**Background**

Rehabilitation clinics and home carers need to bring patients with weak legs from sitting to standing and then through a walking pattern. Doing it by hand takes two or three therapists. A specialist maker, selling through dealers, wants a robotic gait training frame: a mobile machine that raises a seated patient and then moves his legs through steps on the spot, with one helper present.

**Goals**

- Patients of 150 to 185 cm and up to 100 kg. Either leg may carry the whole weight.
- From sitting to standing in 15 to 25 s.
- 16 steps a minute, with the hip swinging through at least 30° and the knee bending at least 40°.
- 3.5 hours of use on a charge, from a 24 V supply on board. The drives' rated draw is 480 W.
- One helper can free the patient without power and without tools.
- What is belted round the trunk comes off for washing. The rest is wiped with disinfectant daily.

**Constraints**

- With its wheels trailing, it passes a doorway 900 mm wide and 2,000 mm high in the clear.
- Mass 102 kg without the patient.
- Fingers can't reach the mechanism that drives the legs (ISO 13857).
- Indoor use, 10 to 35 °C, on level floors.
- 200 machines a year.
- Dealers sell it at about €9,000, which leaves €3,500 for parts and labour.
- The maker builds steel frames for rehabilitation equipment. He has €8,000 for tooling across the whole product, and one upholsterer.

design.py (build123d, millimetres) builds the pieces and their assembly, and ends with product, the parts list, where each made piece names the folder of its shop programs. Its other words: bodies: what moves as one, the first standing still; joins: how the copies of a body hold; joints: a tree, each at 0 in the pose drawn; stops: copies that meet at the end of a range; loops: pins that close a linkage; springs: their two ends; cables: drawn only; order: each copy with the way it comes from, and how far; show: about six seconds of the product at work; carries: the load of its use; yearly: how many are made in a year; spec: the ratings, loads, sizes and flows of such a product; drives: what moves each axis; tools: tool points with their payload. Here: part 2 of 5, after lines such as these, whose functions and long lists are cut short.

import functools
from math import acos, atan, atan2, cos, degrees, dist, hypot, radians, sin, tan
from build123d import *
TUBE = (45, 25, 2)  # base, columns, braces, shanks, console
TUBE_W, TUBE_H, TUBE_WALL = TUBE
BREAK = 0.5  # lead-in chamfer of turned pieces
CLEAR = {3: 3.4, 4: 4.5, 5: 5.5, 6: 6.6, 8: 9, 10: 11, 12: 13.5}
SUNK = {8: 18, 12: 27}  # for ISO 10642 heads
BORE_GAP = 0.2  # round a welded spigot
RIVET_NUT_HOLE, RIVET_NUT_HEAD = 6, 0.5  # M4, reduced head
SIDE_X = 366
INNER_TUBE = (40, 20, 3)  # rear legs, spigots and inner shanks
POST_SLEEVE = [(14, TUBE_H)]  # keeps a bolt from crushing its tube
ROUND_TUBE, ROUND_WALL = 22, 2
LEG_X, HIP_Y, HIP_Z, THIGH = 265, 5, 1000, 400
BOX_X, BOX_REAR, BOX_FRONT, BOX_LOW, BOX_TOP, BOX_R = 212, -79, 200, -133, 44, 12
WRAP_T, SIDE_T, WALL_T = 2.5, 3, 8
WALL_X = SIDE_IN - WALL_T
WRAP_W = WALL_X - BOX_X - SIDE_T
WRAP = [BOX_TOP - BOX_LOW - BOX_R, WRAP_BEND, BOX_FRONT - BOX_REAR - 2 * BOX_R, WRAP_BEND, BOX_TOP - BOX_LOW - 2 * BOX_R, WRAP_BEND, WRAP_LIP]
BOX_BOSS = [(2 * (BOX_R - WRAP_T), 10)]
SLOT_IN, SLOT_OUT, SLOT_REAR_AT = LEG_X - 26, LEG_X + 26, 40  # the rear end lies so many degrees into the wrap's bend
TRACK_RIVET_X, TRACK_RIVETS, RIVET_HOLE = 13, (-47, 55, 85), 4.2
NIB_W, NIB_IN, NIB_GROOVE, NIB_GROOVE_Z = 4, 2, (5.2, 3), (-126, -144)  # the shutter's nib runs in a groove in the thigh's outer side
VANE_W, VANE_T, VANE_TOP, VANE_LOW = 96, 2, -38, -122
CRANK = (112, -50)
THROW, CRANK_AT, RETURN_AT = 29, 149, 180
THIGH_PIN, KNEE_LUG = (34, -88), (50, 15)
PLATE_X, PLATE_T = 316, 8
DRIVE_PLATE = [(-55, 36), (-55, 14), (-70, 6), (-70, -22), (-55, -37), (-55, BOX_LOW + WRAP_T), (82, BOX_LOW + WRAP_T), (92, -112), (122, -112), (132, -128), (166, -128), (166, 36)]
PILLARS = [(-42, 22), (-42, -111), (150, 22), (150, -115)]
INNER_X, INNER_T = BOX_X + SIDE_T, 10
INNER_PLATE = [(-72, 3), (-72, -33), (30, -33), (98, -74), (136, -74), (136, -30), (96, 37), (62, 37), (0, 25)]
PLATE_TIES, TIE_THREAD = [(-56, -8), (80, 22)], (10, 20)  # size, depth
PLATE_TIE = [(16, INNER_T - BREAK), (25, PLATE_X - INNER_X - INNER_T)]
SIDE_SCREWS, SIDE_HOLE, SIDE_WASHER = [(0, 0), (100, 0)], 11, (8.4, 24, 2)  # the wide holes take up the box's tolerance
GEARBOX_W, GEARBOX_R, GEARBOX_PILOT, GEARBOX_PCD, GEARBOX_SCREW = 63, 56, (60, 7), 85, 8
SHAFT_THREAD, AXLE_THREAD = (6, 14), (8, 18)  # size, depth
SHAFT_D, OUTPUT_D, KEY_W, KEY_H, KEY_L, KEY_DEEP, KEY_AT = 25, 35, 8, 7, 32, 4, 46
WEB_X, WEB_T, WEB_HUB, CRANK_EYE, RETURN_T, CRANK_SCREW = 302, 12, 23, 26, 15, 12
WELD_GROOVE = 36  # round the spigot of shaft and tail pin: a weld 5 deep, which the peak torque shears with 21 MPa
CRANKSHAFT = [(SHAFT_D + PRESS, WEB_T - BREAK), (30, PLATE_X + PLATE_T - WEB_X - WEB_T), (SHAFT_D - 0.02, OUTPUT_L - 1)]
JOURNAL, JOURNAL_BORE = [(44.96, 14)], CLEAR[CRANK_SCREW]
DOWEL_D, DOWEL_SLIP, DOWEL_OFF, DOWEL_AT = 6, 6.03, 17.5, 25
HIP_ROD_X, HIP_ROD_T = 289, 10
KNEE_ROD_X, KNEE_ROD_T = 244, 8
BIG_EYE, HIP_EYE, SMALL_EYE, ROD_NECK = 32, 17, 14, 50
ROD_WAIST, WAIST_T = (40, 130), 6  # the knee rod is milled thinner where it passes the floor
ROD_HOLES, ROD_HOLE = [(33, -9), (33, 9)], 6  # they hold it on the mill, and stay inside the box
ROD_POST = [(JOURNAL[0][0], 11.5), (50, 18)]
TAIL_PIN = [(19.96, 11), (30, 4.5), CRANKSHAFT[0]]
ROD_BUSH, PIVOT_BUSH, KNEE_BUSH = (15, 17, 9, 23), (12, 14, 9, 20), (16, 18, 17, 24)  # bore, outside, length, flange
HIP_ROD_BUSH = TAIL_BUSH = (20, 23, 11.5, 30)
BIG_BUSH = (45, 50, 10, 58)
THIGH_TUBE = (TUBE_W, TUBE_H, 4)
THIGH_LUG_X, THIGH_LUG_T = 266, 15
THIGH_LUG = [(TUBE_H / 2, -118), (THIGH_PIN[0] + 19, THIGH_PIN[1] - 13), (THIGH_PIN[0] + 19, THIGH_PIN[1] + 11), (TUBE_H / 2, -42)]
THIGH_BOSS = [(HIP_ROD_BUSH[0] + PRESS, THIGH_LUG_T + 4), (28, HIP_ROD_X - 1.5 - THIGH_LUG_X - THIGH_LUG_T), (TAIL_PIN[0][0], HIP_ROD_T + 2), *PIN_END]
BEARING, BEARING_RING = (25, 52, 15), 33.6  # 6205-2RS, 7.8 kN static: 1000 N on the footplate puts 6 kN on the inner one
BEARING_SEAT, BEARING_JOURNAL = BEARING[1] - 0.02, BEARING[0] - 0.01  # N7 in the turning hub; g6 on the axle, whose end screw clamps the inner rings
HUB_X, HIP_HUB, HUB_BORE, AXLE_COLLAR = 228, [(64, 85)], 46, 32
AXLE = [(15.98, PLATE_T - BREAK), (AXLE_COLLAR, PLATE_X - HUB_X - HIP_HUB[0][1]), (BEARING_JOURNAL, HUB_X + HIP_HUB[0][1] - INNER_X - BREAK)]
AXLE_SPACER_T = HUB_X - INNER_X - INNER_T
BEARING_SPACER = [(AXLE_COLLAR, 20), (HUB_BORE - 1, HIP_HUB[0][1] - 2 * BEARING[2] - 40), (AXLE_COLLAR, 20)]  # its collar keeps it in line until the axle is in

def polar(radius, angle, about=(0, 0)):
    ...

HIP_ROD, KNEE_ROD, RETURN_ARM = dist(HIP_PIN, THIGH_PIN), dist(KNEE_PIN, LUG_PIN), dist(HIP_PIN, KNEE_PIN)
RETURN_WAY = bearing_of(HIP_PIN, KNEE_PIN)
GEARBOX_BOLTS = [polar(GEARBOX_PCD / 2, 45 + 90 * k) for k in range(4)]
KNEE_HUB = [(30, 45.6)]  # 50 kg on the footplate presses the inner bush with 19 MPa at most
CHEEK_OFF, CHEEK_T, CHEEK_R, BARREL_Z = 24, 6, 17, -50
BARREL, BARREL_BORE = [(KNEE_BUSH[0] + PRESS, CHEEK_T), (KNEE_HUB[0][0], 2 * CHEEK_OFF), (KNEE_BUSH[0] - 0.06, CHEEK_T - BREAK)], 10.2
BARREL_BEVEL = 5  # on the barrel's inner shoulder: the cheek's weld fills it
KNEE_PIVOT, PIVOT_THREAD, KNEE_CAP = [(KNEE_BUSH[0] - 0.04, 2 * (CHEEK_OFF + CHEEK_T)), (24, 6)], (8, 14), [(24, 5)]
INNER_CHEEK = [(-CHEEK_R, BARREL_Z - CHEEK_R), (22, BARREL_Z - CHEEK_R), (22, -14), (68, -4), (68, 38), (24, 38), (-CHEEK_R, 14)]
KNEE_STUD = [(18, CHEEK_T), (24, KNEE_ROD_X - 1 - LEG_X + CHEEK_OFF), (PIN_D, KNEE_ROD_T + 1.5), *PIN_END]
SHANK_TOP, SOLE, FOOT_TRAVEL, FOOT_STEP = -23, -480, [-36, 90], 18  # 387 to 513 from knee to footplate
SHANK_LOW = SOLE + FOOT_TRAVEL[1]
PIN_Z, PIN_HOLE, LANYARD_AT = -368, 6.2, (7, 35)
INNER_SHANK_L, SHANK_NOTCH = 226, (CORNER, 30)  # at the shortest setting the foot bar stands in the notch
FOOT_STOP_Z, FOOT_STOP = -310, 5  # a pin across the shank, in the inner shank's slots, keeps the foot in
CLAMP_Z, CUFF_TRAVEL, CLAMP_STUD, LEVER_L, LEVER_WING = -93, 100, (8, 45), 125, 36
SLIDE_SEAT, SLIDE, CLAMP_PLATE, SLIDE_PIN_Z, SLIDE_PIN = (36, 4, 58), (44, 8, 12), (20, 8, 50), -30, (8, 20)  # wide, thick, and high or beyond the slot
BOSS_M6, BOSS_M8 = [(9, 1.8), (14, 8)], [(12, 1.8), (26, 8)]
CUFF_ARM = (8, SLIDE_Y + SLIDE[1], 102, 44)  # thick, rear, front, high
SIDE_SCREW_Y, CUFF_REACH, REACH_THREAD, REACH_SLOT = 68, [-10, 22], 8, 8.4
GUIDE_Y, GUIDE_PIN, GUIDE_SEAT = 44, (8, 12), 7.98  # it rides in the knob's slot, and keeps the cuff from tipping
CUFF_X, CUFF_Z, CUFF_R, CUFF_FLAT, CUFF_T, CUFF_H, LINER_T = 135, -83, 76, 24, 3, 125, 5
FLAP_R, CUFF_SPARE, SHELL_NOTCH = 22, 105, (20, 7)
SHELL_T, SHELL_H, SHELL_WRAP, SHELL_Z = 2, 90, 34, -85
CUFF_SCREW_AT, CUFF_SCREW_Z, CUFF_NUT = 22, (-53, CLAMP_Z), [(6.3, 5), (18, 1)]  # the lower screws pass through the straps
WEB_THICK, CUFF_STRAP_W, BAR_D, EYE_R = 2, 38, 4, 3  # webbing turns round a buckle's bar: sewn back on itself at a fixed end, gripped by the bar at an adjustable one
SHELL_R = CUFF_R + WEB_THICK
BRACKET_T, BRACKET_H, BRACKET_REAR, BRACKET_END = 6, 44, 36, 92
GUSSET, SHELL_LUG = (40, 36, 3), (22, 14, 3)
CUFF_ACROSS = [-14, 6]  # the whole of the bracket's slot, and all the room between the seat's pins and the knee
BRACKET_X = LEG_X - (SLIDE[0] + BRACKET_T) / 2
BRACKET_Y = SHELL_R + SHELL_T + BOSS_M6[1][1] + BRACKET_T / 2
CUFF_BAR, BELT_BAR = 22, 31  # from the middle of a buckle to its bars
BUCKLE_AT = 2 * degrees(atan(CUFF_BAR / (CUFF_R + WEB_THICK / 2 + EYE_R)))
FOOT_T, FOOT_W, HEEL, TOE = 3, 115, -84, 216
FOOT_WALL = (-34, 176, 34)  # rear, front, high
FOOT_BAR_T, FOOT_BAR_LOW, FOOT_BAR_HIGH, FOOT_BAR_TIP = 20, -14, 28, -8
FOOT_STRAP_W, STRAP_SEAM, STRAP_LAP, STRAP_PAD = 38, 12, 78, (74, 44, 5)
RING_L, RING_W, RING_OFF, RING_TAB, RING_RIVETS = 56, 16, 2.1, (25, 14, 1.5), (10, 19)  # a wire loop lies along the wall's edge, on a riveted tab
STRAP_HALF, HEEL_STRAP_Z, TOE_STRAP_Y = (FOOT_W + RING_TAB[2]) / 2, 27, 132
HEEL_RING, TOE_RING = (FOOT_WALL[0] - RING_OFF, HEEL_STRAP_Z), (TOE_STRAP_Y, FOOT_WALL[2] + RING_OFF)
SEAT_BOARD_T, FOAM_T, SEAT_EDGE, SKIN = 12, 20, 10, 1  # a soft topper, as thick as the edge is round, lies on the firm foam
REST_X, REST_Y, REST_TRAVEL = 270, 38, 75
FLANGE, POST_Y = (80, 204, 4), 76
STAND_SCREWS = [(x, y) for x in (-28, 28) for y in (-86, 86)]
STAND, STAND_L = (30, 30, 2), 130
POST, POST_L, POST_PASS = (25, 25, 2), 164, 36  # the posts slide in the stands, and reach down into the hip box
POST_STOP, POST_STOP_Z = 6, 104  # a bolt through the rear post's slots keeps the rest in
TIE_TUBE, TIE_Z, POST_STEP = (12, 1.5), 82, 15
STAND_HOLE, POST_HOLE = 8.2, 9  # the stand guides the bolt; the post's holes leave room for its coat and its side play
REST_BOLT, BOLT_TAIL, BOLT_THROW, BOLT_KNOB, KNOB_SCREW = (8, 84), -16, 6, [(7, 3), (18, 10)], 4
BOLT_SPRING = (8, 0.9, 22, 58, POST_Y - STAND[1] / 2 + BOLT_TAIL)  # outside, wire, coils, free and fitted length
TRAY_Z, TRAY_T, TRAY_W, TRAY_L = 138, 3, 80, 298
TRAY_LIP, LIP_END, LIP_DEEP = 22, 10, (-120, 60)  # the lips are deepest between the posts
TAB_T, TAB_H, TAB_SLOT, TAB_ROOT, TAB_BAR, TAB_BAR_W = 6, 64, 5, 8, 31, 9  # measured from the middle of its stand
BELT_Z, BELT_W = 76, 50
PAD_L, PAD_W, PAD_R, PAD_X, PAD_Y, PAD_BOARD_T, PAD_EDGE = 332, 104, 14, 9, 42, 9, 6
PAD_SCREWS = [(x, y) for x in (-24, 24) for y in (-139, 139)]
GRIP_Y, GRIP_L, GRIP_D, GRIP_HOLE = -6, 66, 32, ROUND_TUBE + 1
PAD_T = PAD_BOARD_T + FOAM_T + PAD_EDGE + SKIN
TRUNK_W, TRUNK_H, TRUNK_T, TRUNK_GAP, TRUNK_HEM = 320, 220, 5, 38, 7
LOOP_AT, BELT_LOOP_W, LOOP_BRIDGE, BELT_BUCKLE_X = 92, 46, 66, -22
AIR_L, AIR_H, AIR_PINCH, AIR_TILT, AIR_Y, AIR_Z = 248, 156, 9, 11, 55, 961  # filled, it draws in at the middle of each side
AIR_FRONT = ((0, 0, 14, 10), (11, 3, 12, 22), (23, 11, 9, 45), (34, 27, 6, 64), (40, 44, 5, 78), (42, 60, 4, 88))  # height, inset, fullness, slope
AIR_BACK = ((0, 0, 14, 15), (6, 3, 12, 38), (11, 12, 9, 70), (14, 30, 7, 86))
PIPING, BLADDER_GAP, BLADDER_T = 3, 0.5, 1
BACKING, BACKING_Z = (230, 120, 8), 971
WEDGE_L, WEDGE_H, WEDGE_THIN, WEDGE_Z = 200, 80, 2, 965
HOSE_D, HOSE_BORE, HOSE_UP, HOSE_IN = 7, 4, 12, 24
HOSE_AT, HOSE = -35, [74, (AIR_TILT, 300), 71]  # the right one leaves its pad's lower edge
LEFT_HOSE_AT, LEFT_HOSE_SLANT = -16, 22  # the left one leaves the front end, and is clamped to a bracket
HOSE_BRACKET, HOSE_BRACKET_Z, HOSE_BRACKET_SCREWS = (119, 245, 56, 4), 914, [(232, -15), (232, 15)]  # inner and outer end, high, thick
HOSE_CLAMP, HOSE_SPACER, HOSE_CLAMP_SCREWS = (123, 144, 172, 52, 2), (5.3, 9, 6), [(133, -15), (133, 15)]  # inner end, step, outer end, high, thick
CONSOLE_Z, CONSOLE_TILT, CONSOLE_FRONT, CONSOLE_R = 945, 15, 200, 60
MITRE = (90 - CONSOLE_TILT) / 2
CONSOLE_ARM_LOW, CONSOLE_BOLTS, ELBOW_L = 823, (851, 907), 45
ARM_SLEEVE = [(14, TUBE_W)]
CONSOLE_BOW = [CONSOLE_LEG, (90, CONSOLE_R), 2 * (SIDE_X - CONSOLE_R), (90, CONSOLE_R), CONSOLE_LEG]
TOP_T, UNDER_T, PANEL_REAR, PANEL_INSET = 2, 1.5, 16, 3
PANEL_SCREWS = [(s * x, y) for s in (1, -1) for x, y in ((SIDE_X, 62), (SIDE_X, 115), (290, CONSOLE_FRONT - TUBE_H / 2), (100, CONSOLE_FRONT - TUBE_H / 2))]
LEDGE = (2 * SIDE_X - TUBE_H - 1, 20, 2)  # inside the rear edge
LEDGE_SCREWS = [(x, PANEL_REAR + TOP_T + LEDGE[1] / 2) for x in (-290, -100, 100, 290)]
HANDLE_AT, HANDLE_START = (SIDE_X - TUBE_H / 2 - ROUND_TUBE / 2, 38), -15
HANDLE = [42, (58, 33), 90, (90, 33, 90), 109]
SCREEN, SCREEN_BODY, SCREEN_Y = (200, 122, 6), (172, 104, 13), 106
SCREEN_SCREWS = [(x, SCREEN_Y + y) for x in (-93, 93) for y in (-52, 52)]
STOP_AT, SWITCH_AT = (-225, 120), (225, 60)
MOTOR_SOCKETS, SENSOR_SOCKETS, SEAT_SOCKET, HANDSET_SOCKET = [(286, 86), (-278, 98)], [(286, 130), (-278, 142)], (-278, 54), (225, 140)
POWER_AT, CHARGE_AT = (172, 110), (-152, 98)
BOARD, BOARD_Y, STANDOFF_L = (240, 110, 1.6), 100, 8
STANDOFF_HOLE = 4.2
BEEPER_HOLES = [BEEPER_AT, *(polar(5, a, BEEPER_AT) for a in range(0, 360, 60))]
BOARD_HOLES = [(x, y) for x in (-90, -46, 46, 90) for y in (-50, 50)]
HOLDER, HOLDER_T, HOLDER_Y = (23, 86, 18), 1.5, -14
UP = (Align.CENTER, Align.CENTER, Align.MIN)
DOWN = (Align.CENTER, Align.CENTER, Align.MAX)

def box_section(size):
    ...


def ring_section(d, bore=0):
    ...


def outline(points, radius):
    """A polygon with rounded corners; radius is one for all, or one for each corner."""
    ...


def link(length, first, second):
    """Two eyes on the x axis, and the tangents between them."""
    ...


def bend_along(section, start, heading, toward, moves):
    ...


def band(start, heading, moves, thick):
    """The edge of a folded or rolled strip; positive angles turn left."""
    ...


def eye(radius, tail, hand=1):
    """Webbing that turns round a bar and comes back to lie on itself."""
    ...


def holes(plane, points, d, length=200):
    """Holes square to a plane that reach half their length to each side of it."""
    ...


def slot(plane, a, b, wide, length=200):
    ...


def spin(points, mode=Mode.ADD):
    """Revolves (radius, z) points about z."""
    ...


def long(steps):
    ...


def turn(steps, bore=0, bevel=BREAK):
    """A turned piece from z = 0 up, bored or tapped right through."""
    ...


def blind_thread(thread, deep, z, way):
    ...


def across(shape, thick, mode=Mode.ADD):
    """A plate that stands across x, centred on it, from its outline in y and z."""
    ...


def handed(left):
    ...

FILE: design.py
def make_box_wrap(left=False):
    middle, bend = WALL_X - WRAP_W / 2, (BOX_REAR + BOX_R, BOX_LOW + BOX_R)
    notch = [bend, polar(2 * BOX_R, 180 + SLOT_REAR_AT, bend), (0, BOX_LOW - 2 * BOX_R), (0, bend[1])]
    with BuildPart() as wrap:
        across(band((BOX_FRONT - WRAP_T / 2, BOX_LOW), 90, WRAP, WRAP_T), WRAP_W)
        extrude(Plane.YZ.offset(SLOT_IN - middle) * outline(notch, 0), SLOT_OUT - SLOT_IN, mode=Mode.SUBTRACT)
        holes(Plane.XY.offset(BOX_TOP), [(REST_X + x - middle, REST_Y + y - HIP_Y) for x, y in STAND_SCREWS], BOSS_M6[0][0] + BORE_GAP, 10)
        holes(Plane.XY.offset(BOX_TOP), [(REST_X - middle, REST_Y + y - HIP_Y) for y in (-POST_Y, POST_Y)], POST_PASS, 10)
        if left:
            holes(Plane.XZ.offset(-BOX_FRONT), [(x - middle, HOSE_BRACKET_Z + z - HIP_Z) for x, z in HOSE_BRACKET_SCREWS], BOSS_M6[0][0] + BORE_GAP, 10)
        handed(left)
    return wrap.part


def make_box_boss():
    with BuildPart() as boss:
        turn(BOX_BOSS, 5)
    return boss.part


# Leg drives
def make_drive_plate(left=False):
    with BuildPart() as plate:
        across(outline(DRIVE_PLATE, 8), PLATE_T)
        holes(Plane.YZ, PLATE_TIES, CLEAR[TIE_THREAD[0]])
        holes(Plane.YZ, [(0, 0)], 16)
        holes(Plane.YZ, [CRANK], GEARBOX_PILOT[0] + 0.3)
        with Locations(*[Pos(-PLATE_T / 2, *p) * Rot(0, -90, 0) for p in PILLARS + [(CRANK[0] + y, CRANK[1] + z) for y, z in GEARBOX_BOLTS]]):
            CounterSinkHole(CLEAR[8] / 2, SUNK[8] / 2, counter_sink_angle=90)
        handed(left)
    return plate.part


def make_inner_plate():
    with BuildPart() as plate:
        across(outline(INNER_PLATE, 12), INNER_T)
        holes(Plane.YZ, PLATE_TIES, PLATE_TIE[0][0] + BORE_GAP)
        holes(Plane.YZ, [(0, 0)], BEARING[0])
        holes(Plane.YZ, [CRANK], TAIL_BUSH[1])
        holes(Plane.YZ, SIDE_SCREWS[1:], AXLE_THREAD[0])
    return plate.part


def make_plate_tie():
    with BuildPart() as tie:
        turn(PLATE_TIE)
        blind_thread(*TIE_THREAD, long(PLATE_TIE), -1)
    return tie.part


def make_crankshaft():
    with BuildPart() as shaft:
        turn(CRANKSHAFT)
        blind_thread(*SHAFT_THREAD, long(CRANKSHAFT), -1)
        ends = [(0, KEY_AT + s * (KEY_L - KEY_W) / 2) for s in (-1, 1)]
        slot(Plane.XZ.offset(-SHAFT_D / 2), *ends, KEY_W, 2 * KEY_DEEP)  # DIN 6885 A 8 x 7
    return shaft.part


def dowel_holes(about, way):
    """way points from the crank's axis through the pin."""
    return [polar(DOWEL_OFF, way + turn, about) for turn in (DOWEL_AT, -DOWEL_AT)]


def make_crank_web():
    """One at each end of the crank."""
    with BuildPart() as web:
        across(link(THROW, WEB_HUB, CRANK_EYE), WEB_T)
        with Locations(Pos(-WEB_T / 2, 0, 0) * Rot(0, -90, 0)):
            CounterSinkHole(SHAFT_D / 2, WELD_GROOVE / 2, counter_sink_angle=90)
        holes(Plane.YZ, dowel_holes((THROW, 0), 0), DOWEL_D)
        with Locations(Pos(WEB_T / 2, THROW, 0) * Rot(0, 90, 0)):
            CounterSinkHole(JOURNAL_BORE / 2, SUNK[CRANK_SCREW] / 2, counter_sink_angle=90)
    return web.part


def make_crank_journal(steps=JOURNAL):
    with BuildPart() as journal:
        turn(steps, JOURNAL_BORE)
        holes(Plane.XY, dowel_holes((0, 0), 90), DOWEL_SLIP)
    return journal.part


def make_return_crank():
    with BuildPart() as crank:
        across(link(RETURN_ARM, CRANK_EYE, CRANK_EYE), RETURN_T)
        holes(Plane.YZ, [(0, 0), (RETURN_ARM, 0)], CRANK_SCREW)
        holes(Plane.YZ, dowel_holes((0, 0), CRANK_AT - RETURN_WAY) + dowel_holes((RETURN_ARM, 0), RETURN_AT - RETURN_WAY), DOWEL_SLIP)
    return crank.part


def make_rod_post():
    """The knee rod's journal, with a shoulder."""
    return make_crank_journal(ROD_POST)


def make_tail_pin():
    with BuildPart() as pin:
        turn(TAIL_PIN)
    return pin.part


def make_hip_rod():
    with BuildPart() as rod:
        across(link(HIP_ROD, BIG_EYE, HIP_EYE), HIP_ROD_T)
        holes(Plane.YZ, [(0, 0)], BIG_BUSH[1])
        holes(Plane.YZ, [(HIP_ROD, 0)], HIP_ROD_BUSH[1])
    return rod.part


def make_knee_rod():
    with BuildPart() as rod:
        across(link(KNEE_ROD, SMALL_EYE, SMALL_EYE), KNEE_ROD_T)
        across(link(ROD_NECK, BIG_EYE, SMALL_EYE - 1), KNEE_ROD_T)
        holes(Plane.YZ, [(0, 0)], BIG_BUSH[1])
        holes(Plane.YZ, [(KNEE_ROD, 0)], ROD_BUSH[1])
        holes(Plane.YZ, ROD_HOLES, ROD_HOLE)
        with Locations((WAIST_T - KNEE_ROD_T / 2, ROD_WAIST[0])):
            Box(KNEE_ROD_T, ROD_WAIST[1] - ROD_WAIST[0], 2 * BIG_EYE, align=(Align.MIN, Align.MIN, Align.CENTER), mode=Mode.SUBTRACT)
    return rod.part


def make_hip_axle():
    with BuildPart() as axle:
        turn(AXLE)
        blind_thread(*AXLE_THREAD, 0, 1)
        blind_thread(*AXLE_THREAD, long(AXLE), -1)
    return axle.part


def make_axle_spacer():
    with BuildPart() as spacer:
        extrude(ring_section(AXLE_COLLAR, BEARING[0] + 0.3), AXLE_SPACER_T)
    return spacer.part


def make_bearing_spacer():
    with BuildPart() as spacer:
        turn(BEARING_SPACER, BEARING[0] + 0.2)
    return spacer.part


def make_hip_hub():
    seat, deep, end = BEARING_SEAT / 2, BEARING[2], long(HIP_HUB)
    with BuildPart() as hub:
        turn(HIP_HUB, HUB_BORE)
        for z, way in ((0, 1), (end, -1)):
            spin([(0, z), (seat + BREAK, z), (seat, z + way * BREAK), (seat, z + way * deep), (0, z + way * deep)], Mode.SUBTRACT)
    return hub.part


# Thighs, knees and shanks
def make_thigh():
    with BuildPart() as thigh:
        extrude(box_section(THIGH_TUBE), -THIGH)
        holes(Plane.YZ, [(0, 0)], HIP_HUB[0][0])
        holes(Plane.YZ, [(0, -THIGH)], KNEE_HUB[0][0])
        slot(Plane.YZ.offset(TUBE_W / 2), *[(0, z) for z in NIB_GROOVE_Z], NIB_GROOVE[0], 2 * NIB_GROOVE[1])
    return thigh.part


def make_thigh_lug():
    with BuildPart() as lug:
        across(outline(THIGH_LUG, [0, 16, 16, 0]), THIGH_LUG_T)
        holes(Plane.YZ, [THIGH_PIN], HIP_ROD_BUSH[0])
    return lug.part


def make_thigh_vane():
    with BuildPart() as vane:
        with BuildSketch(Plane.XZ):
            with Locations((0, (VANE_TOP + VANE_LOW) / 2)):
                RectangleRounded(VANE_W, VANE_TOP - VANE_LOW, 2)
        extrude(amount=VANE_T)
    return vane.part


def make_thigh_boss():
    with BuildPart() as boss:
        turn(THIGH_BOSS)
    return boss.part


def make_knee_hub():
    with BuildPart() as hub:
        turn(KNEE_HUB, KNEE_BUSH[1])
    return hub.part


def make_inner_cheek():
    with BuildPart() as cheek:
        across(outline(INNER_CHEEK, [CHEEK_R, CHEEK_R, 10, 16, 18, 30, 16]), CHEEK_T)
        holes(Plane.YZ, [(0, 0), (0, BARREL_Z)], KNEE_BUSH[0])
        holes(Plane.YZ, [KNEE_LUG], KNEE_STUD[0][0])
    return cheek.part


def make_outer_cheek():
    with BuildPart() as cheek:
        with BuildSketch(Plane.YZ):
            with Locations((0, BARREL_Z / 2)):
                SlotCenterToCenter(-BARREL_Z, 2 * CHEEK_R, rotation=90)
        extrude(amount=CHEEK_T / 2, both=True)
        holes(Plane.YZ, [(0, 0), (0, BARREL_Z)], KNEE_BUSH[0])
    return cheek.part


def make_shank_barrel():
    with BuildPart() as barrel:
        turn(BARREL, BARREL_BORE, BARREL_BEVEL)
    return barrel.part


def make_shank_head():
    """It fills the gap between the two barrels."""
    with BuildPart() as head:
        extrude(Plane.XY.offset(BARREL_Z) * box_section(TUBE), SHANK_TOP - BARREL_Z)
        holes(Plane.YZ, [(0, BARREL_Z)], BARREL[1][0])
    return head.part


def make_knee_pivot():
    with BuildPart() as pivot:
        turn(KNEE_PIVOT)
        blind_thread(*PIVOT_THREAD, 0, 1)
    return pivot.part


def make_knee_cap():
    with BuildPart() as cap:
        turn(KNEE_CAP, BARREL_BORE)
    return cap.part


def make_knee_stud():
    with BuildPart() as stud:
        turn(KNEE_STUD)
    return stud.part


def make_shank():
    deep, high = SHANK_NOTCH
    with BuildPart() as shank:
        extrude(Plane.XY.offset(SHANK_LOW) * box_section(TUBE), BARREL_Z - SHANK_LOW)
        holes(Plane.YZ, [(0, BARREL_Z)], BARREL[1][0])
        holes(Plane.XZ, [(0, CLAMP_Z)], POST_SLEEVE[0][0])
        holes(Plane.XZ, [(0, PIN_Z)], PIN_HOLE)
        holes(Plane.YZ, [(0, FOOT_STOP_Z)], FOOT_STOP)
        with Locations((-TUBE_W / 2, 0, SHANK_LOW)):
            Box(2 * deep, 2 * TUBE_H, 2 * high, mode=Mode.SUBTRACT)
    return shank.part


def make_inner_shank():
    low, high = FOOT_TRAVEL
    with BuildPart() as shank:
        extrude(box_section(INNER_TUBE), INNER_SHANK_L)
        holes(Plane.XZ, [(0, PIN_Z - SOLE - z) for z in range(low, high + 1, FOOT_STEP)], PIN_HOLE)
        slot(Plane.YZ, (0, FOOT_STOP_Z - SOLE - high + 0.25), (0, FOOT_STOP_Z - SOLE - low - 0.25), FOOT_STOP + 0.5)
    return shank.part


def make_foot_bar():
    """It is deep between the shank and the footplate's wall, and reaches under both."""
    tip, wall, inner, outer = CUFF_X - FOOT_W / 2 + 2 * FOOT_T, CUFF_X + FOOT_W / 2, LEG_X - INNER_TUBE[0] / 2, LEG_X + INNER_TUBE[0] / 2
    corners = [(tip, 0), (tip, FOOT_BAR_TIP), (CUFF_X, FOOT_BAR_LOW), (outer, FOOT_BAR_LOW), (outer, 0), (inner, 0), (inner, FOOT_BAR_HIGH), (wall, FOOT_BAR_HIGH), (wall, 0)]
    with BuildPart() as bar:
        extrude(Plane.XZ * outline(corners, [0, 4, 50, 3, 0, 0, 0, 0, 2 * FOOT_T]), FOOT_BAR_T / 2, both=True)
    return bar.part


def make_footplate():
    (rear, front, high), r, half = FOOT_WALL, 1.5 * FOOT_T, FOOT_W / 2 - 2 * FOOT_T - 1
    wall = high - 2 * FOOT_T
    with BuildPart() as plate:
        channel = band((-(FOOT_W - FOOT_T) / 2, high), -90, [wall, (90, r), FOOT_W - 4 * FOOT_T, (90, r), wall], FOOT_T)
        extrude(Plane.XZ * channel, TOE, both=True)
        across(outline([(rear, 0), (rear, high), (front, high), (front, 0)], [0, 4, 8, 0]), 2 * FOOT_W, Mode.INTERSECT)
        extrude(outline([(-half, HEEL), (half, HEEL), (half, TOE), (-half, TOE)], [42, 42, 18, 18]), FOOT_T)
        holes(Plane.YZ, [polar(at, way, ring) for at in RING_RIVETS for way, ring in ((0, HEEL_RING), (-90, TOE_RING))], RIVET_HOLE)
    return plate.part


def make_foot_strap():
    """Sewn round the outer loop, led through the inner one and laid back on itself, where a cam buckle grips it. Let out over a shoe 75 high, it still laps by 50."""
    with BuildPart() as strap:
        for way, end in ((0, eye(EYE_R, STRAP_SEAM)), (180, eye(EYE_R, STRAP_LAP, -1))):
            extrude(Plane.XZ * band((0, 0), way, [STRAP_HALF, *end], WEB_THICK), FOOT_STRAP_W / 2, both=True)
    return strap.part


def strap_pad_corners():
    return [(x * STRAP_PAD[0] / 2, z * STRAP_PAD[1] / 2, 5) for x, z in ((1, -1), (1, 1), (-1, 1), (-1, -1))]


def make_strap_pad():
    corners = strap_pad_corners()
    with BuildPart() as pad:
        extrude(Plane.XZ * outline([corner[:2] for corner in corners], corners[0][2]), STRAP_PAD[2] / 2, both=True)
    return pad.part


# Shin cuffs
def clamp_pad(size):
    """A plate ahead of y = 0, round the lever's stud and the pin under it."""
    wide, thick, high = size
    corners = [(x * wide / 2, (SLIDE_PIN_Z + z * high) / 2) for x, z in ((1, -1), (1, 1), (-1, 1), (-1, -1))]
    extrude(Plane.XZ * outline(corners, 4), -thick)


def make_slide_seat():
    with BuildPart() as seat:
        clamp_pad(SLIDE_SEAT)
        holes(Plane.XZ, [(0, 0)], CLEAR[CLAMP_STUD[0]])
        holes(Plane.XZ, [(0, SLIDE_PIN_Z)], REACH_SLOT)
    return seat.part


def make_clamp_plate():
    with BuildPart() as plate:
        clamp_pad(CLAMP_PLATE)
        holes(Plane.XZ, [(0, 0)], CLAMP_STUD[0])
        holes(Plane.XZ, [(0, SLIDE_PIN_Z)], GUIDE_SEAT)
    return plate.part


def make_cuff_slide():
    wide, thick, beyond = SLIDE
    half, low, high = wide / 2, SLIDE_PIN_Z - beyond, CUFF_TRAVEL + beyond
    with BuildPart() as slide:
        extrude(Plane.XZ * outline([(-half, low), (half, low), (half, high), (-half, high)], [6, 6, half - 1, half - 1]), -thick)
        slot(Plane.XZ, (0, SLIDE_PIN_Z + 0.2), (0, CUFF_TRAVEL - 0.2), REACH_SLOT)
    return slide.part


def make_cuff_arm():
    thick, rear, front, high = CUFF_ARM
    with BuildPart() as arm:
        across(outline([(rear, -high / 2), (front, -high / 2), (front, high / 2), (rear, high / 2)], [0, 10, 10, 0]), thick)
        slot(Plane.YZ, (GUIDE_Y + CUFF_REACH[0] + 0.2, 0), (SIDE_SCREW_Y + CUFF_REACH[1] - 0.2, 0), REACH_SLOT)
    return arm.part


def make_shin_bracket():
    """Its origin is at the corner."""
    r = 1.5 * BRACKET_T
    with BuildPart() as bracket:
        angle = band((0, BRACKET_REAR - BRACKET_Y), 90, [BRACKET_Y - BRACKET_REAR - r, (90, r), BRACKET_X - BRACKET_END - r], BRACKET_T)
        extrude(angle, BRACKET_H / 2, both=True)
        fillet(bracket.edges().filter_by(Axis.Y).group_by(Axis.X)[0], BRACKET_H / 2 - 2)
        slot(Plane.XZ, (CUFF_X - BRACKET_X + CUFF_ACROSS[0] + 0.3, 0), (CUFF_X - BRACKET_X + CUFF_ACROSS[1] - 0.3, 0), CLEAR[6], 10)
        holes(Plane.YZ, [(SIDE_SCREW_Y - BRACKET_Y, 0)], REACH_THREAD, 10)
        holes(Plane.YZ, [(GUIDE_Y - BRACKET_Y, 0)], GUIDE_SEAT, 10)
    return bracket.part


def make_bracket_gusset():
    """Its origin is in the bracket's inside corner."""
    wide, deep, thick = GUSSET
    with BuildPart() as gusset:
        extrude(outline([(0, 0), (-wide, 0), (-wide, -3), (-3, -deep), (0, -deep)], [BRACKET_T, 0, 0, 0, 0]), thick / 2, both=True)
    return gusset.part


def make_shell_lug():
    """It lies on the bracket's edge, and keeps the shell from turning about its knob."""
    wide, deep, thick = SHELL_LUG
    with BuildPart() as lug:
        extrude(outline([(-wide / 2, 0), (wide / 2, 0), (wide / 2, deep), (-wide / 2, deep)], [0, 0, 4, 4]), thick)
    return lug.part

def round_cuff(angle, radius, z=0):
    """A place on the cuff's outer half, so many degrees from its front, with z pointing out."""
    return Pos(CUFF_FLAT / 2, 0, z) * Rot(0, 0, -angle) * Pos(0, radius, 0) * Rot(-90, 0, 0)


def flip(place):
    """The same place on the left, for a piece that is symmetric across its own x."""
    p = Plane(place)
    return Plane((-p.origin.X, p.origin.Y, p.origin.Z), (p.x_dir.X, -p.x_dir.Y, -p.x_dir.Z), (-p.z_dir.X, p.z_dir.Y, p.z_dir.Z)).location


def pair(*places):
    return [*places, *map(flip, places)]


def cuff_holes(places, d):
    with Locations(*places):
        Cylinder(d / 2, 30, mode=Mode.SUBTRACT)


def cuff_screws(radius, z=0):
    """Measured from a height z under the knee."""
    return pair(*[round_cuff(CUFF_SCREW_AT, radius, row - z) for row in CUFF_SCREW_Z])


def make_shin_shell():
    r = SHELL_R + SHELL_T / 2
    with BuildPart() as shell:
        wings = [(SHELL_WRAP, r), CUFF_FLAT, (SHELL_WRAP, r)]
        extrude(band(polar(r, 90 - SHELL_WRAP, (CUFF_FLAT / 2, 0)), 180 - SHELL_WRAP, wings, SHELL_T), SHELL_H / 2, both=True)
        fillet([e for e in shell.edges().filter_by(GeomType.LINE) if abs(e.length - SHELL_T) < 0.01], 10)
        with BuildSketch(Plane.XZ):
            with Locations((0, SHELL_H / 2)):
                RectangleRounded(SHELL_NOTCH[0], 2 * SHELL_NOTCH[1], 5)
        extrude(amount=-2 * CUFF_R, mode=Mode.SUBTRACT)
        holes(Plane.XZ, [(0, CLAMP_Z - SHELL_Z)], BOSS_M6[0][0] + BORE_GAP, 3 * CUFF_R)
        cuff_holes(cuff_screws(SHELL_R, SHELL_Z), CLEAR[5])
    return shell.part


def cuff_edge(radius, thick, flap=()):
    """From the calf round the outside of the leg. The inner end is tucked in by the flap's thickness."""
    step = CUFF_T + 0.1
    return band((CUFF_FLAT / 2 - sum(flap), -radius), 0, [*flap, (180, radius), CUFF_FLAT, (90, radius), (90, radius - step), CUFF_FLAT], thick)


def make_cuff(left=False):
    """It opens at the calf, where its flap laps the inner end."""
    with BuildPart() as cuff:
        extrude(cuff_edge(CUFF_R - CUFF_T / 2, CUFF_T, [CUFF_FLAT]), CUFF_H / 2, both=True)
        fillet(cuff.edges().filter_by(Axis.Y).group_by(Axis.Y)[0], FLAP_R)
        cuff_holes(cuff_screws(CUFF_R, CUFF_Z), CUFF_NUT[0][0])
        handed(left)
    return cuff.part


def make_cuff_liner():
    with BuildPart() as liner:
        extrude(cuff_edge(CUFF_R - CUFF_T - LINER_T / 2, LINER_T), CUFF_H / 2 + 2, both=True)
    return liner.part


STRAP_R, STRAP_START = CUFF_R + WEB_THICK / 2, 0.3  # both straps start under the middle of the shell


def make_outer_strap():
    moves = [CUFF_FLAT / 2 - STRAP_START, (-180, STRAP_R), CUFF_FLAT + CUFF_BAR, *eye(EYE_R, CUFF_SPARE)]
    with BuildPart() as strap:
        extrude(band((STRAP_START, STRAP_R), 0, moves, WEB_THICK), CUFF_STRAP_W / 2, both=True)
        cuff_holes([round_cuff(CUFF_SCREW_AT, STRAP_R)], CUFF_NUT[0][0])
    return strap.part


def make_inner_strap():
    moves = [CUFF_FLAT / 2 - STRAP_START, (180 - 2 * BUCKLE_AT, STRAP_R), CUFF_BAR, *eye(EYE_R, 12, -1)]
    with BuildPart() as strap:
        extrude(band((-STRAP_START, STRAP_R), 180, moves, WEB_THICK), CUFF_STRAP_W / 2, both=True)
        cuff_holes([flip(round_cuff(CUFF_SCREW_AT, STRAP_R))], CUFF_NUT[0][0])
    return strap.part


# Forearm rests and trunk belt
def make_stand_flange():
    with BuildPart() as flange:
        with BuildSketch():
            RectangleRounded(*FLANGE[:2], 20)
            with Locations((0, -POST_Y), (0, POST_Y)):
                RectangleRounded(STAND[0] - 2 * STAND[2], STAND[1] - 2 * STAND[2], 1, mode=Mode.SUBTRACT)
        extrude(amount=FLANGE[2])
        holes(Plane.XY, STAND_SCREWS, CLEAR[6])
    return flange.part


def make_rear_stand():
    with BuildPart() as tube:
        extrude(box_section(STAND), STAND_L)
        holes(Plane.YZ, [(0, POST_STOP_Z - FLANGE[2])], CLEAR[POST_STOP])
    return tube.part


def make_front_stand():
    with BuildPart() as tube:
        extrude(box_section(STAND), STAND_L)
        holes(Plane.XZ, [(0, TIE_Z - FLANGE[2])], STAND_HOLE)
    return tube.part


def make_stand_tie():
    d, wall = TIE_TUBE
    with BuildPart() as tie:
        extrude(Plane.XZ * ring_section(d, d - 2 * wall), POST_Y - STAND[1] / 2, both=True)
        slot(Plane.YZ.offset(d / 2), (-0.2, 0), (0.2 - BOLT_THROW, 0), BOLT_KNOB[0][0] + 0.4, d)
    return tie.part


def make_rest_bolt():
    with BuildPart() as bolt:
        extrude(ring_section(REST_BOLT[0]), REST_BOLT[1])
        holes(Plane.YZ, [(0, -BOLT_TAIL)], KNOB_SCREW)
    return bolt.part


def make_bolt_knob():
    with BuildPart() as knob:
        turn(BOLT_KNOB, KNOB_SCREW + 0.2)
    return knob.part


def make_bolt_spring():
    outside, wire, _, _, fitted = BOLT_SPRING
    with BuildPart() as spring:
        extrude(ring_section(outside, outside - 2 * wire), fitted)
    return spring.part


def make_rear_rest_post():
    """Its heights are measured from the box top."""
    with BuildPart() as post:
        extrude(Plane.XY.offset(TRAY_Z) * box_section(POST), -POST_L)
        slot(Plane.YZ, (0, POST_STOP_Z - REST_TRAVEL + 0.25), (0, POST_STOP_Z - 0.25), POST_STOP + 0.5)
    return post.part


def make_front_rest_post():
    with BuildPart() as post:
        extrude(Plane.XY.offset(TRAY_Z) * box_section(POST), -POST_L)
        holes(Plane.XZ, [(0, TIE_Z - z) for z in range(0, REST_TRAVEL + 1, POST_STEP)], POST_HOLE)
    return post.part


def make_rest_tray():
    half, r, (rear, front) = TRAY_L / 2, 1.5 * TRAY_T, LIP_DEEP
    side = [(-half, TRAY_T), (-half, -LIP_END), (rear, -TRAY_LIP), (front, -TRAY_LIP), (half, -LIP_END), (half, TRAY_T)]
    with BuildPart() as tray:
        channel = band(((TRAY_W - TRAY_T) / 2, -TRAY_LIP), 90, [TRAY_LIP - TRAY_T, (90, r), TRAY_W - 4 * TRAY_T, (90, r), TRAY_LIP - TRAY_T], TRAY_T)
        extrude(Plane.XZ * channel, half, both=True)
        across(outline(side, [0, 4, 30, 30, 4, 0]), 2 * TRAY_W, Mode.INTERSECT)
        holes(Plane.XY, PAD_SCREWS, CLEAR[6], 10)
    return tray.part


def make_belt_tab():
    """The belt goes round the bar beyond its slot; its edges are rounded in the tumbler."""
    half, end = TAB_H / 2, TAB_BAR + TAB_BAR_W / 2
    with BuildPart() as tab:
        across(outline([(TAB_ROOT, -half), (end, -half), (end, half), (TAB_ROOT, half)], [2, 6, 6, 2]), TAB_T)
        with BuildSketch(Plane.YZ):
            with Locations((TAB_BAR - (TAB_BAR_W + TAB_SLOT) / 2, 0)):
                RectangleRounded(TAB_SLOT, BELT_W + 1.2, 1)
        extrude(amount=TAB_T, both=True, mode=Mode.SUBTRACT)
    return tab.part


def make_grip_post():
    with BuildPart() as post:
        extrude(ring_section(ROUND_TUBE, ROUND_TUBE - 2 * ROUND_WALL), PAD_T + GRIP_L - 3)
    return post.part


def pad_outline(grow):
    with BuildSketch() as shape:
        RectangleRounded(PAD_W + 2 * grow, PAD_L + 2 * grow, PAD_R + grow)
    return shape.sketch


@functools.cache
def arm_cushion(grow, low):
    with BuildPart() as cushion:
        extrude(Plane.XY.offset(low) * pad_outline(grow), FOAM_T + PAD_EDGE + grow - low)
        fillet(cushion.edges().group_by(Axis.Z)[-1], PAD_EDGE + grow)
    return cushion.part


def make_pad_board():
    with BuildPart() as board:
        extrude(pad_outline(0), PAD_BOARD_T)
        holes(Plane.XY, PAD_SCREWS, 8)
        holes(Plane.XY, [(0, GRIP_Y)], GRIP_HOLE)
    return board.part


def make_pad_foam():
    with BuildPart() as foam:
        extrude(pad_outline(0), FOAM_T)
        holes(Plane.XY, [(0, GRIP_Y)], GRIP_HOLE)
    return foam.part


def make_pad_topper():
    with BuildPart() as topper:
        extrude(pad_outline(-PAD_EDGE), PAD_EDGE)
        holes(Plane.XY, [(0, GRIP_Y)], GRIP_HOLE)
    return topper.part


def make_pad_cover():
    with BuildPart() as cover:
        add(arm_cushion(SKIN, -PAD_BOARD_T))
        add(arm_cushion(0, -PAD_BOARD_T - 1), mode=Mode.SUBTRACT)  # its hem under the board is left off
        holes(Plane.XY, [(0, GRIP_Y)], GRIP_HOLE)
    return cover.part


def trunk_corners():
    x, z = TRUNK_W / 2, TRUNK_H / 2
    quarter = [(x, 40, 75), (121, z - 22, 85), (48, z, 240)]
    half = quarter + [(-a, b, r) for a, b, r in quarter[::-1]]
    return half + [(-a, -b, r) for a, b, r in half]


def trunk_outline():
    corners = trunk_corners()
    return outline([corner[:2] for corner in corners], [corner[2] for corner in corners])


def make_trunk_pad():
    with BuildPart() as pad:
        extrude(Plane.XZ * trunk_outline(), TRUNK_T / 2, both=True)
    return pad.part


def make_trunk_pad_face():
    with BuildPart() as face:
        with BuildSketch(Plane.XZ):
            add(trunk_outline())
            offset(amount=-TRUNK_HEM)
        extrude(amount=TRUNK_T / 2, both=True)
    return face.part


TAB_X, BELT_Y = REST_X - (STAND[0] + TAB_T) / 2, POST_Y - TAB_BAR  # the tabs' bars, behind and ahead of the stand's middle
TAB_EYE, BELT_TAIL, BELT_SPARE = 6.5, 44, 130


def rear_belt(reach, tail=BELT_TAIL):
    """From a tab at x = 0 to the buckle."""
    for way, end in ((0, eye(TAB_EYE, BELT_TAIL, -1)), (180, eye(EYE_R, tail))):
        extrude(band((-reach / 2, 0), way, [reach / 2, *end], WEB_THICK), BELT_W / 2, both=True)


def make_long_belt():
    """Its spare end is let out through the buckle to suit the patient."""
    with BuildPart() as belt:
        rear_belt(TAB_X - BELT_BUCKLE_X - BELT_BAR, BELT_SPARE)
    return belt.part


def make_short_belt():
    with BuildPart() as belt:
        rear_belt(TAB_X + BELT_BUCKLE_X - BELT_BAR)
    return belt.part


FRONT_PAD_Y, FRONT_SLOPE = WEB_THICK / 2 + 4 * TRUNK_T + TRUNK_GAP, 20
FRONT_EYE = (TAB_X, 2 * BELT_Y - FRONT_PAD_Y - WEB_THICK / 2 - TAB_EYE)
FRONT_END = polar(TAB_EYE, FRONT_SLOPE + 90, FRONT_EYE)


def make_front_belt():
    """Its origin is on the middle of the front pad."""
    slope, r, (x, y) = FRONT_SLOPE, 10, FRONT_END
    slant = (y - r * (1 - cos(radians(slope)))) / sin(radians(slope))
    flat = x - r * sin(radians(slope)) - slant * cos(radians(slope))
    with BuildPart() as belt:
        extrude(band((0, 0), 0, [flat, (slope, r), slant, *eye(TAB_EYE, BELT_TAIL, -1)], WEB_THICK), BELT_W / 2, both=True)
        mirror(about=Plane.YZ)
    return belt.part


def make_belt_loop():
    """Sewn to a pad from each hem to a cross seam, it bridges the belt."""
    r, slope = 2 * WEB_THICK, 30
    slant = (2 * WEB_THICK - 2 * r * (1 - cos(radians(slope)))) / sin(radians(slope))
    end = (TRUNK_H - LOOP_BRIDGE) / 2 - 2 * r * sin(radians(slope)) - slant * cos(radians(slope))
    half = [end, (slope, r), slant, (-slope, r)]
    with BuildSketch(Plane.XZ) as hem:
        with Locations((-LOOP_AT, 0)):
            add(trunk_outline())
        offset(amount=-TRUNK_HEM)
    with BuildPart() as loop:
        across(band((-WEB_THICK / 2, -TRUNK_H / 2), 90, [*half, LOOP_BRIDGE, *half[::-1]], WEB_THICK), BELT_LOOP_W)
        extrude(hem.sketch, TRUNK_GAP, both=True, mode=Mode.INTERSECT)
    return loop.part


# Hip air pads: a rubber bladder in a sewn cover with a piped seam
def pillow_section(height, step, fullness, inset):
    x, y, pinch = AIR_H / 2 - step - inset, AIR_L / 2 - step - inset, AIR_PINCH * (1 - 2 * step / AIR_H) ** 3
    turns = [(cos(radians(a)), sin(radians(a))) for a in range(0, 360, 9)]
    square = [(c / k, s / k) for c, s in turns for k in [(abs(c) ** fullness + abs(s) ** fullness) ** (1 / fullness)]]
    points = [(u * (x - pinch * (1 - v * v)), v * (y - pinch * (1 - u * u)), height) for u, v in square]
    return Wire([Edge.make_spline(points, periodic=True, parameters=list(range(len(points) + 1)))])


@functools.cache
def pillow(rows, inset=0):
    """The outside of a skin; with an inset, the room in it."""
    return Solid.make_loft([pillow_section(max(height - inset * sin(radians(slope)), 0), step, n, inset * cos(radians(slope))) for height, step, n, slope in rows])


def air_skin(rows, inset=0, thick=SKIN):
    return pillow(rows, inset) - pillow(rows, inset + thick)


def hose_mouth(left):
    """Where a hose starts, in its pad; it leaves along -z, and first bends toward y."""
    if left:
        return Plane((LEFT_HOSE_AT, HOSE_IN - AIR_L / 2, HOSE_UP), x_dir=(0, 0, -1), z_dir=(0, 1, 0))
    return Plane((HOSE_IN - AIR_H / 2, HOSE_AT, HOSE_UP), x_dir=(0, -1, 0), z_dir=(1, 0, 0))


def make_air_pad_face(left=False):
    with BuildPart() as face:
        add(air_skin(AIR_FRONT))
        holes(hose_mouth(left), [(0, 0)], HOSE_D, 2 * HOSE_IN)
    return face.part


def make_air_pad_back():
    with BuildPart() as back:
        add(air_skin(AIR_BACK))
    return back.part


def make_air_pad_piping():
    seam = pillow_section(*AIR_FRONT[0][:3], 0.2 - PIPING / 2)
    with BuildPart() as piping:
        sweep(Plane(seam @ 0, z_dir=seam % 0) * ring_section(PIPING), seam)
    return piping.part


def make_bladder(left=False):
    """The hose is glued into its neck."""
    neck = extrude(hose_mouth(left) * ring_section(HOSE_D + 3), -HOSE_IN) & pillow(AIR_FRONT, SKIN + BLADDER_GAP + BLADDER_T / 2)
    with BuildPart() as bladder:
        add(air_skin(AIR_FRONT, SKIN + BLADDER_GAP, BLADDER_T))
        add(air_skin(AIR_BACK, SKIN + BLADDER_GAP, BLADDER_T).mirror(Plane.XY))
        add(neck)
        holes(hose_mouth(left), [(0, 0)], HOSE_D, 2 * HOSE_IN)
    return bladder.part


def make_air_pad_backing():
    with BuildPart() as backing:
        with BuildSketch():
            RectangleRounded(*BACKING[:2], 5)
        extrude(amount=BACKING[2])
        holes(Plane.XY, [(s * (AIR_Y - HIP_Y), HIP_Z - BACKING_Z) for s in (-1, 1)], SIDE_WASHER[1] + 2)  # over the box side's screws
    return backing.part


def wedge_thick(down):
    return WEDGE_THIN + down * tan(radians(AIR_TILT))


def make_air_pad_wedge():
    half = WEDGE_H / 2
    with BuildPart() as wedge:
        across(outline([(-half, 0), (half, 0), (half, WEDGE_THIN), (-half, wedge_thick(WEDGE_H))], 0), WEDGE_L)
    return wedge.part


def make_hose_bracket():
    inner, outer, high, thick = HOSE_BRACKET
    with BuildPart() as bracket:
        extrude(Plane.XZ * outline([(-outer, -high / 2), (-inner, -high / 2), (-inner, high / 2), (-outer, high / 2)], 4), -thick)
        holes(Plane.XZ, [(-x, z) for x, z in HOSE_BRACKET_SCREWS], CLEAR[6])
        holes(Plane.XZ, [(-x, z) for x, z in HOSE_CLAMP_SCREWS], 5)
    return bracket.part


def make_hose_clamp():
    """It is cut away where the hose comes in."""
    inner, step, outer, high, thick = HOSE_CLAMP
    corners = [(-outer, -high / 2), (-inner, -high / 2), (-inner, high / 2), (-step, high / 2), (-step, 10), (-outer, 10)]
    with BuildPart() as clamp:
        extrude(Plane.XZ * outline(corners, 3), thick)
        holes(Plane.XZ, [(-x, z) for x, z in HOSE_CLAMP_SCREWS], CLEAR[5])
    return clamp.part


# Console
def make_console_arm():
    with BuildPart() as arm:
        extrude(Plane.XY.offset(CONSOLE_ARM_LOW - CONSOLE_Z) * box_section((TUBE_H, TUBE_W, TUBE_WALL)), CONSOLE_Z - CONSOLE_ARM_LOW + TUBE_W)
        split(bisect_by=Plane((0, 0, 0), z_dir=(0, *polar(1, 90 - MITRE))), keep=Keep.BOTTOM)
        holes(Plane.XZ, [(0, z - CONSOLE_Z) for z in CONSOLE_BOLTS], ARM_SLEEVE[0][0])
    return arm.part


def make_arm_sleeve():
    with BuildPart() as sleeve:
        turn(ARM_SLEEVE, CLEAR[8])
    return sleeve.part


def make_console_elbow():
    with BuildPart() as elbow:
        extrude(Plane.XZ.offset(-ELBOW_L) * box_section((TUBE_H, TUBE_W, TUBE_WALL)), ELBOW_L + TUBE_W)
        split(bisect_by=Plane((0, 0, 0), z_dir=(0, *polar(1, MITRE))), keep=Keep.TOP)
    return elbow.part


def make_console_bow():
    with BuildPart() as bow:
        bend_along(box_section((TUBE_H, TUBE_W, TUBE_WALL)), (SIDE_X, ELBOW_L, 0), (0, 1, 0), (-1, 0, 0), CONSOLE_BOW)
        holes(Plane.XY.offset(-TUBE_W / 2), PANEL_SCREWS, RIVET_NUT_HOLE, 10)
    return bow.part


def panel_outline(rear):
    x, front, r = SIDE_X + TUBE_H / 2 - PANEL_INSET, CONSOLE_FRONT - PANEL_INSET, CONSOLE_R + TUBE_H / 2 - PANEL_INSET
    return outline([(-x, rear), (x, rear), (x, front), (-x, front)], [2, 2, r, r])


def make_console_top():
    with BuildPart() as top:
        extrude(panel_outline(PANEL_REAR + 2 * TOP_T + 1), TOP_T)
        across(band((PANEL_REAR + 20, TOP_T / 2), 180, [20 - 2 * TOP_T, (90, 1.5 * TOP_T), TUBE_W - TOP_T], TOP_T), 2 * SIDE_X - TUBE_H - 1)
        with Locations((0, SCREEN_Y)):
            Box(SCREEN_BODY[0] + 1, SCREEN_BODY[1] + 1, 10, mode=Mode.SUBTRACT)
        with Locations(SWITCH_AT):
            Box(19.2, 12.9, 10, mode=Mode.SUBTRACT)
        holes(Plane.XY, SCREEN_SCREWS, CLEAR[3], 10)
        holes(Plane.XY, [STOP_AT], 22.3, 10)
        holes(Plane.XY, [(s * HANDLE_AT[0], HANDLE_AT[1]) for s in (-1, 1)], ROUND_TUBE + 0.3, 10)
    return top.part


def make_console_ledge():
    with BuildPart() as ledge:
        with BuildSketch():
            with Locations((0, LEDGE_SCREWS[0][1])):
                Rectangle(*LEDGE[:2])
        extrude(amount=LEDGE[2])
        holes(Plane.XY, LEDGE_SCREWS, RIVET_NUT_HOLE)
    return ledge.part


def make_console_panel():
    with BuildPart() as panel:
        extrude(panel_outline(PANEL_REAR), UNDER_T)
        with Locations((SIDE_X, 0), (-SIDE_X, 0)):
            Box(TUBE_H + 2 * PANEL_INSET, 2 * (ELBOW_L + PANEL_INSET), 10, mode=Mode.SUBTRACT)  # clear of the elbows and their seams
        holes(Plane.XY, PANEL_SCREWS + LEDGE_SCREWS, 5)
        holes(Plane.XY, [(x, y + BOARD_Y) for x, y in BEEPER_HOLES], 3)
        holes(Plane.XY, MOTOR_SOCKETS, 20.2)  # GX20
        holes(Plane.XY, [*SENSOR_SOCKETS, SEAT_SOCKET, HANDSET_SOCKET], 16.2)  # GX16
        holes(Plane.XY, [POWER_AT], 21.2)  # SP21
        holes(Plane.XY, [CHARGE_AT], 12.2)  # GX12
        holes(Plane.XY, [(x, y + BOARD_Y) for x, y in BOARD_HOLES], STANDOFF_HOLE)
    return panel.part


def make_push_handle(left=False):
    with BuildPart() as handle:
        bend_along(ring_section(ROUND_TUBE, ROUND_TUBE - 2 * ROUND_WALL), (0, 0, 0), (0, 0, 1), (0, 1, 0), HANDLE)
        handed(left)
    return handle.part


def make_handset_holder():
    (wide, length, high), t = HOLDER, HOLDER_T
    leg, bend = high - 2 * t, (90, 1.5 * t)
    with BuildPart() as holder:
        extrude(Plane.XZ * band(((t - wide) / 2, high), -90, [leg, bend, wide - 4 * t, bend, leg], t), length / 2, both=True)
        across(outline([(-length / 2, 0), (length / 2, 0), (length / 2, high), (-length / 2, high)], [0, 0, 5, 5]), 2 * wide, Mode.INTERSECT)
    return holder.part


def make_controller_board():
    with BuildPart() as board:
        with BuildSketch():
            Rectangle(*BOARD[:2])
        extrude(amount=BOARD[2])
        holes(Plane.XY, BOARD_HOLES, 3.2)
    return board.part


# Bought parts
BUTTON_HEAD = {3: (5.7, 1.65, 2), 4: (7.6, 2.2, 2.5), 5: (9.5, 2.75, 3), 6: (10.5, 3.3, 4), 8: (14, 4.4, 5)}  # across, high, key
NUT = {6: (10, 4.8), 8: (13, 6.4), 10: (16, 8)}  # across flats, high


def shank(d, length):
    spin([(0, 0), (0, -length), (d / 2 - 0.5, -length), (d / 2, 0.5 - length), (d / 2, 0)])


def hexagon(flats, z, high, mode=Mode.ADD):
    with BuildSketch(mode=Mode.PRIVATE) as shape:
        RegularPolygon(flats / 2, 6, major_radius=False)
    extrude(Plane.XY.offset(z) * shape.sketch, high, mode=mode)


def make_button_screw(d, length):
    head, high, key = BUTTON_HEAD[d]
    with BuildPart() as screw:
        with BuildSketch(Plane.XZ):
            with BuildLine():
                Polyline((key * 0.65, high), (0, high), (0, 0), (head / 2, 0), (head / 2, high * 0.15))
                RadiusArc((key * 0.65, high), (head / 2, high * 0.15), head * 0.55)
            make_face()
        revolve(axis=Axis.Z)
        shank(d, length)
        hexagon(key, high, -0.6 * high, Mode.SUBTRACT)
    return screw.part


def make_cap_screw(d, length):
    with BuildPart() as screw:
        Cylinder(NUT[d][0] / 2, d, align=UP)
        shank(d, length)
        hexagon(d - 2, d, -d / 2, Mode.SUBTRACT)
    return screw.part


def make_countersunk_screw(d, length):
    head = 1.12 * d
    with BuildPart() as screw:
        Cone(d / 2, head, head - d / 2, align=DOWN)
        shank(d, length)
        hexagon(2 * d / 3, 0, -0.4 * d, Mode.SUBTRACT)
    return screw.part


def make_sleeve_nut(d, length):
    """With a button head, which bears at z = 0."""
    with BuildPart() as nut:
        add(make_button_screw(d, 1))
        Cylinder(d / 2 + 1, length, align=DOWN)
        with Locations((0, 0, -2)):
            Cylinder(d / 2, length, align=DOWN, mode=Mode.SUBTRACT)
    return nut.part


def make_dome_nut(d, deep):
    flats, high = NUT[d]
    r = 0.475 * flats
    with BuildPart() as nut:
        hexagon(flats, 0, high)
        revolve(Plane.XZ * outline([(0, high), (r, high), (r, deep + 0.8 * d), (0, deep + 0.8 * d)], [0, 0, r - 0.25, 0]), Axis.Z)
        Cylinder(d / 2, deep, align=UP, mode=Mode.SUBTRACT)
    return nut.part


def make_lock_nut(d):
    flats, high = NUT[d][0], NUT[d][1] + 0.4
    with BuildPart() as nut:
        hexagon(flats, 0, high)
        spin([(0, high), (0.47 * flats, high), (0.4 * flats, high + 0.3 * d), (0, high + 0.3 * d)])
        Cylinder(d / 2, 30, mode=Mode.SUBTRACT)
    return nut.part


def make_washer(bore, outside, thick):
    with BuildPart() as washer:
        extrude(ring_section(outside, bore), thick)
    return washer.part


def make_rivet_nut():
    """M4; its head lies on z = 0."""
    with BuildPart() as nut:
        low = RIVET_NUT_HEAD - 10.5
        spin([(2.35, RIVET_NUT_HEAD), (3.45, RIVET_NUT_HEAD), (3.45, 0), (2.95, 0), (2.95, low), (2, low), (2, low + 4.5), (2.35, low + 4.5)])  # before it is set
    return nut.part


def make_tee_nut():
    with BuildPart() as nut:
        Cylinder(9.5, 1.3, align=UP)
        Cylinder(3.85, 7.7, align=DOWN)  # its prongs are left off
        Cylinder(3, 30, mode=Mode.SUBTRACT)
    return nut.part


def make_cuff_nut():
    """M5; its barrel ends on the shell at z = 0."""
    with BuildPart() as nut:
        (barrel, length), (flange, thick) = CUFF_NUT
        Cylinder(barrel / 2, length, align=DOWN)
        with Locations((0, 0, -length)):
            Cylinder(flange / 2, thick, align=DOWN)  # its prongs are left off
        Cylinder(2.5, 30, mode=Mode.SUBTRACT)
    return nut.part


def make_rivet(grip):
    with BuildPart() as rivet:
        with BuildSketch(Plane.XZ):
            with BuildLine():
                Polyline((3.5, 0), (2, 0), (2, -grip), (3.5, -grip))
                RadiusArc((3.5, -grip), (0, -grip - 2.4), 3.75)
                Line((0, -grip - 2.4), (0, 2.4))
                RadiusArc((0, 2.4), (3.5, 0), 3.75)
            make_face()
        revolve(axis=Axis.Z)
    return rivet.part


def make_dowel(d, length):
    with BuildPart() as dowel:
        turn([(d, length)])
    return dowel.part


def make_key():
    with BuildPart() as key:
        with BuildSketch(Plane.XZ.offset(KEY_DEEP - SHAFT_D / 2)):
            with Locations((0, KEY_AT)):
                SlotOverall(KEY_L, KEY_W, rotation=90)
        extrude(amount=-KEY_H)
    return key.part


def make_bush(size):
    """The flange's underside is at z = 0."""
    bore, outside, length, flange = (size[0] / 2, size[1] / 2, size[2], size[3] / 2)
    wall = outside - bore
    with BuildPart() as bush:
        spin([(bore, wall), (flange, wall), (flange, 0), (outside, 0), (outside, wall + 0.6 - length), (outside - 0.2, wall - length), (bore, wall - length)])
    return bush.part


def make_bearing_inner():
    return make_washer(BEARING[0], BEARING_RING, BEARING[2])


def make_bearing_outer():
    with BuildPart() as ring:
        extrude(ring_section(BEARING[1], BEARING_RING + 0.2), BEARING[2])
        chamfer(ring.edges().filter_by(GeomType.CIRCLE).group_by(SortBy.RADIUS)[-1], 0.6)
    return ring.part


def make_star_knob(d, thread, stud):
    """DIN 6336; the hub's face is at z = 0."""
    high = round(0.66 * d)
    with BuildPart() as knob:
        with BuildSketch(Plane.XY.offset(high / 2)) as star:
            Circle(d / 2)
            with PolarLocations(d * 0.56, 7, start_angle=90):
                Circle(d * 0.15, mode=Mode.SUBTRACT)
            fillet(star.vertices(), d * 0.06)
        extrude(amount=high / 2)
        chamfer(knob.edges().group_by(Axis.Z)[-1], d * 0.04)
        Cylinder(thread + 1, high / 2, align=UP)
        shank(thread, stud)
    return knob.part


def make_wing_screw(d, stud, span):
    hub, half = d + 0.5, span / 2
    with BuildPart() as screw:
        Cylinder(hub, d + 2, align=UP)
        across(outline([(-d, 4), (d, 4), (half, 1.5 * d), (half, 3 * d), (-half, 3 * d), (-half, 1.5 * d)], [0, 0, 3, 4, 4, 3]), d + 1)
        shank(d, stud)
    return screw.part


def make_clamp_lever():
    """The hub's face is at z = 0. The wing runs the stud up, and the handle, folded down to -y, tightens it."""
    handle = [(-4, 22, 7, 7), (-22, 27, 7, 6), (-45, 28, 5, 4.5), (-80, 27, 3.5, 3.5), (-LEVER_L, 25, 4, 3)]  # along, off the shank, half width, half thickness
    with BuildPart() as lever:
        Cylinder(10, 5, align=UP)
        Cylinder(7.5, 20, align=UP)
        with Locations(Pos(0, 2, 21) * Rot(0, 90, 0)):
            Cylinder(11, 16)
            Cylinder(4, 20)
        loft([Plane((0, y, z), x_dir=(1, 0, 0), z_dir=(0, -1, 0)) * Face(Wire([Edge.make_ellipse(a + 0.1, b)])) for y, z, a, b in handle])
        with Locations(Pos(3, -22, 27) * Rot(0, 90, 0)):
            Cylinder(4.5, 20)  # the button that frees the handle
        wing = [(0, 5), (-14, 7), (-LEVER_WING, 25), (3 - LEVER_WING, 31), (-12, 16), (0, 14)]
        extrude(Plane.XZ * outline(wing, [0, 12, 2.5, 2.5, 10, 0]), 6, both=True)
        shank(*CLAMP_STUD)
    return lever.part


def make_strap_loop():
    """Its fixed bar lies along y at the origin, and its tab toward -x."""
    length, wide, thick = RING_TAB
    straight = RING_L - RING_W
    with BuildPart() as loop:
        for way in (1, -1):
            bend_along(ring_section(BAR_D), (0, 0, 0), (0, way, 0), (1, 0, 0), [straight / 2, (180, RING_W / 2), straight / 2])
        extrude(outline([(0, -wide / 2), (0, wide / 2), (-length, wide / 2), (-length, -wide / 2)], [0, 0, 6, 6]), thick / 2, both=True)
        holes(Plane.XY, [(-at, 0) for at in RING_RIVETS], 4)
    return loop.part


def make_lock_pin():
    with BuildPart() as pin:
        Cylinder(8, 14, align=UP)
        fillet(pin.edges().sort_by(Axis.Z)[-1], 4)
        across(outline([(0, 6), (0, 13), (-20, 15), (-40, 9), (-40, 4), (-20, 8)], [0, 0, 15, 2, 2, 15]), 9)
        shank(6, 34)  # its locking balls and button are left off
        holes(Plane.YZ, [(-LANYARD_AT[1], LANYARD_AT[0])], 2)
    return pin.part
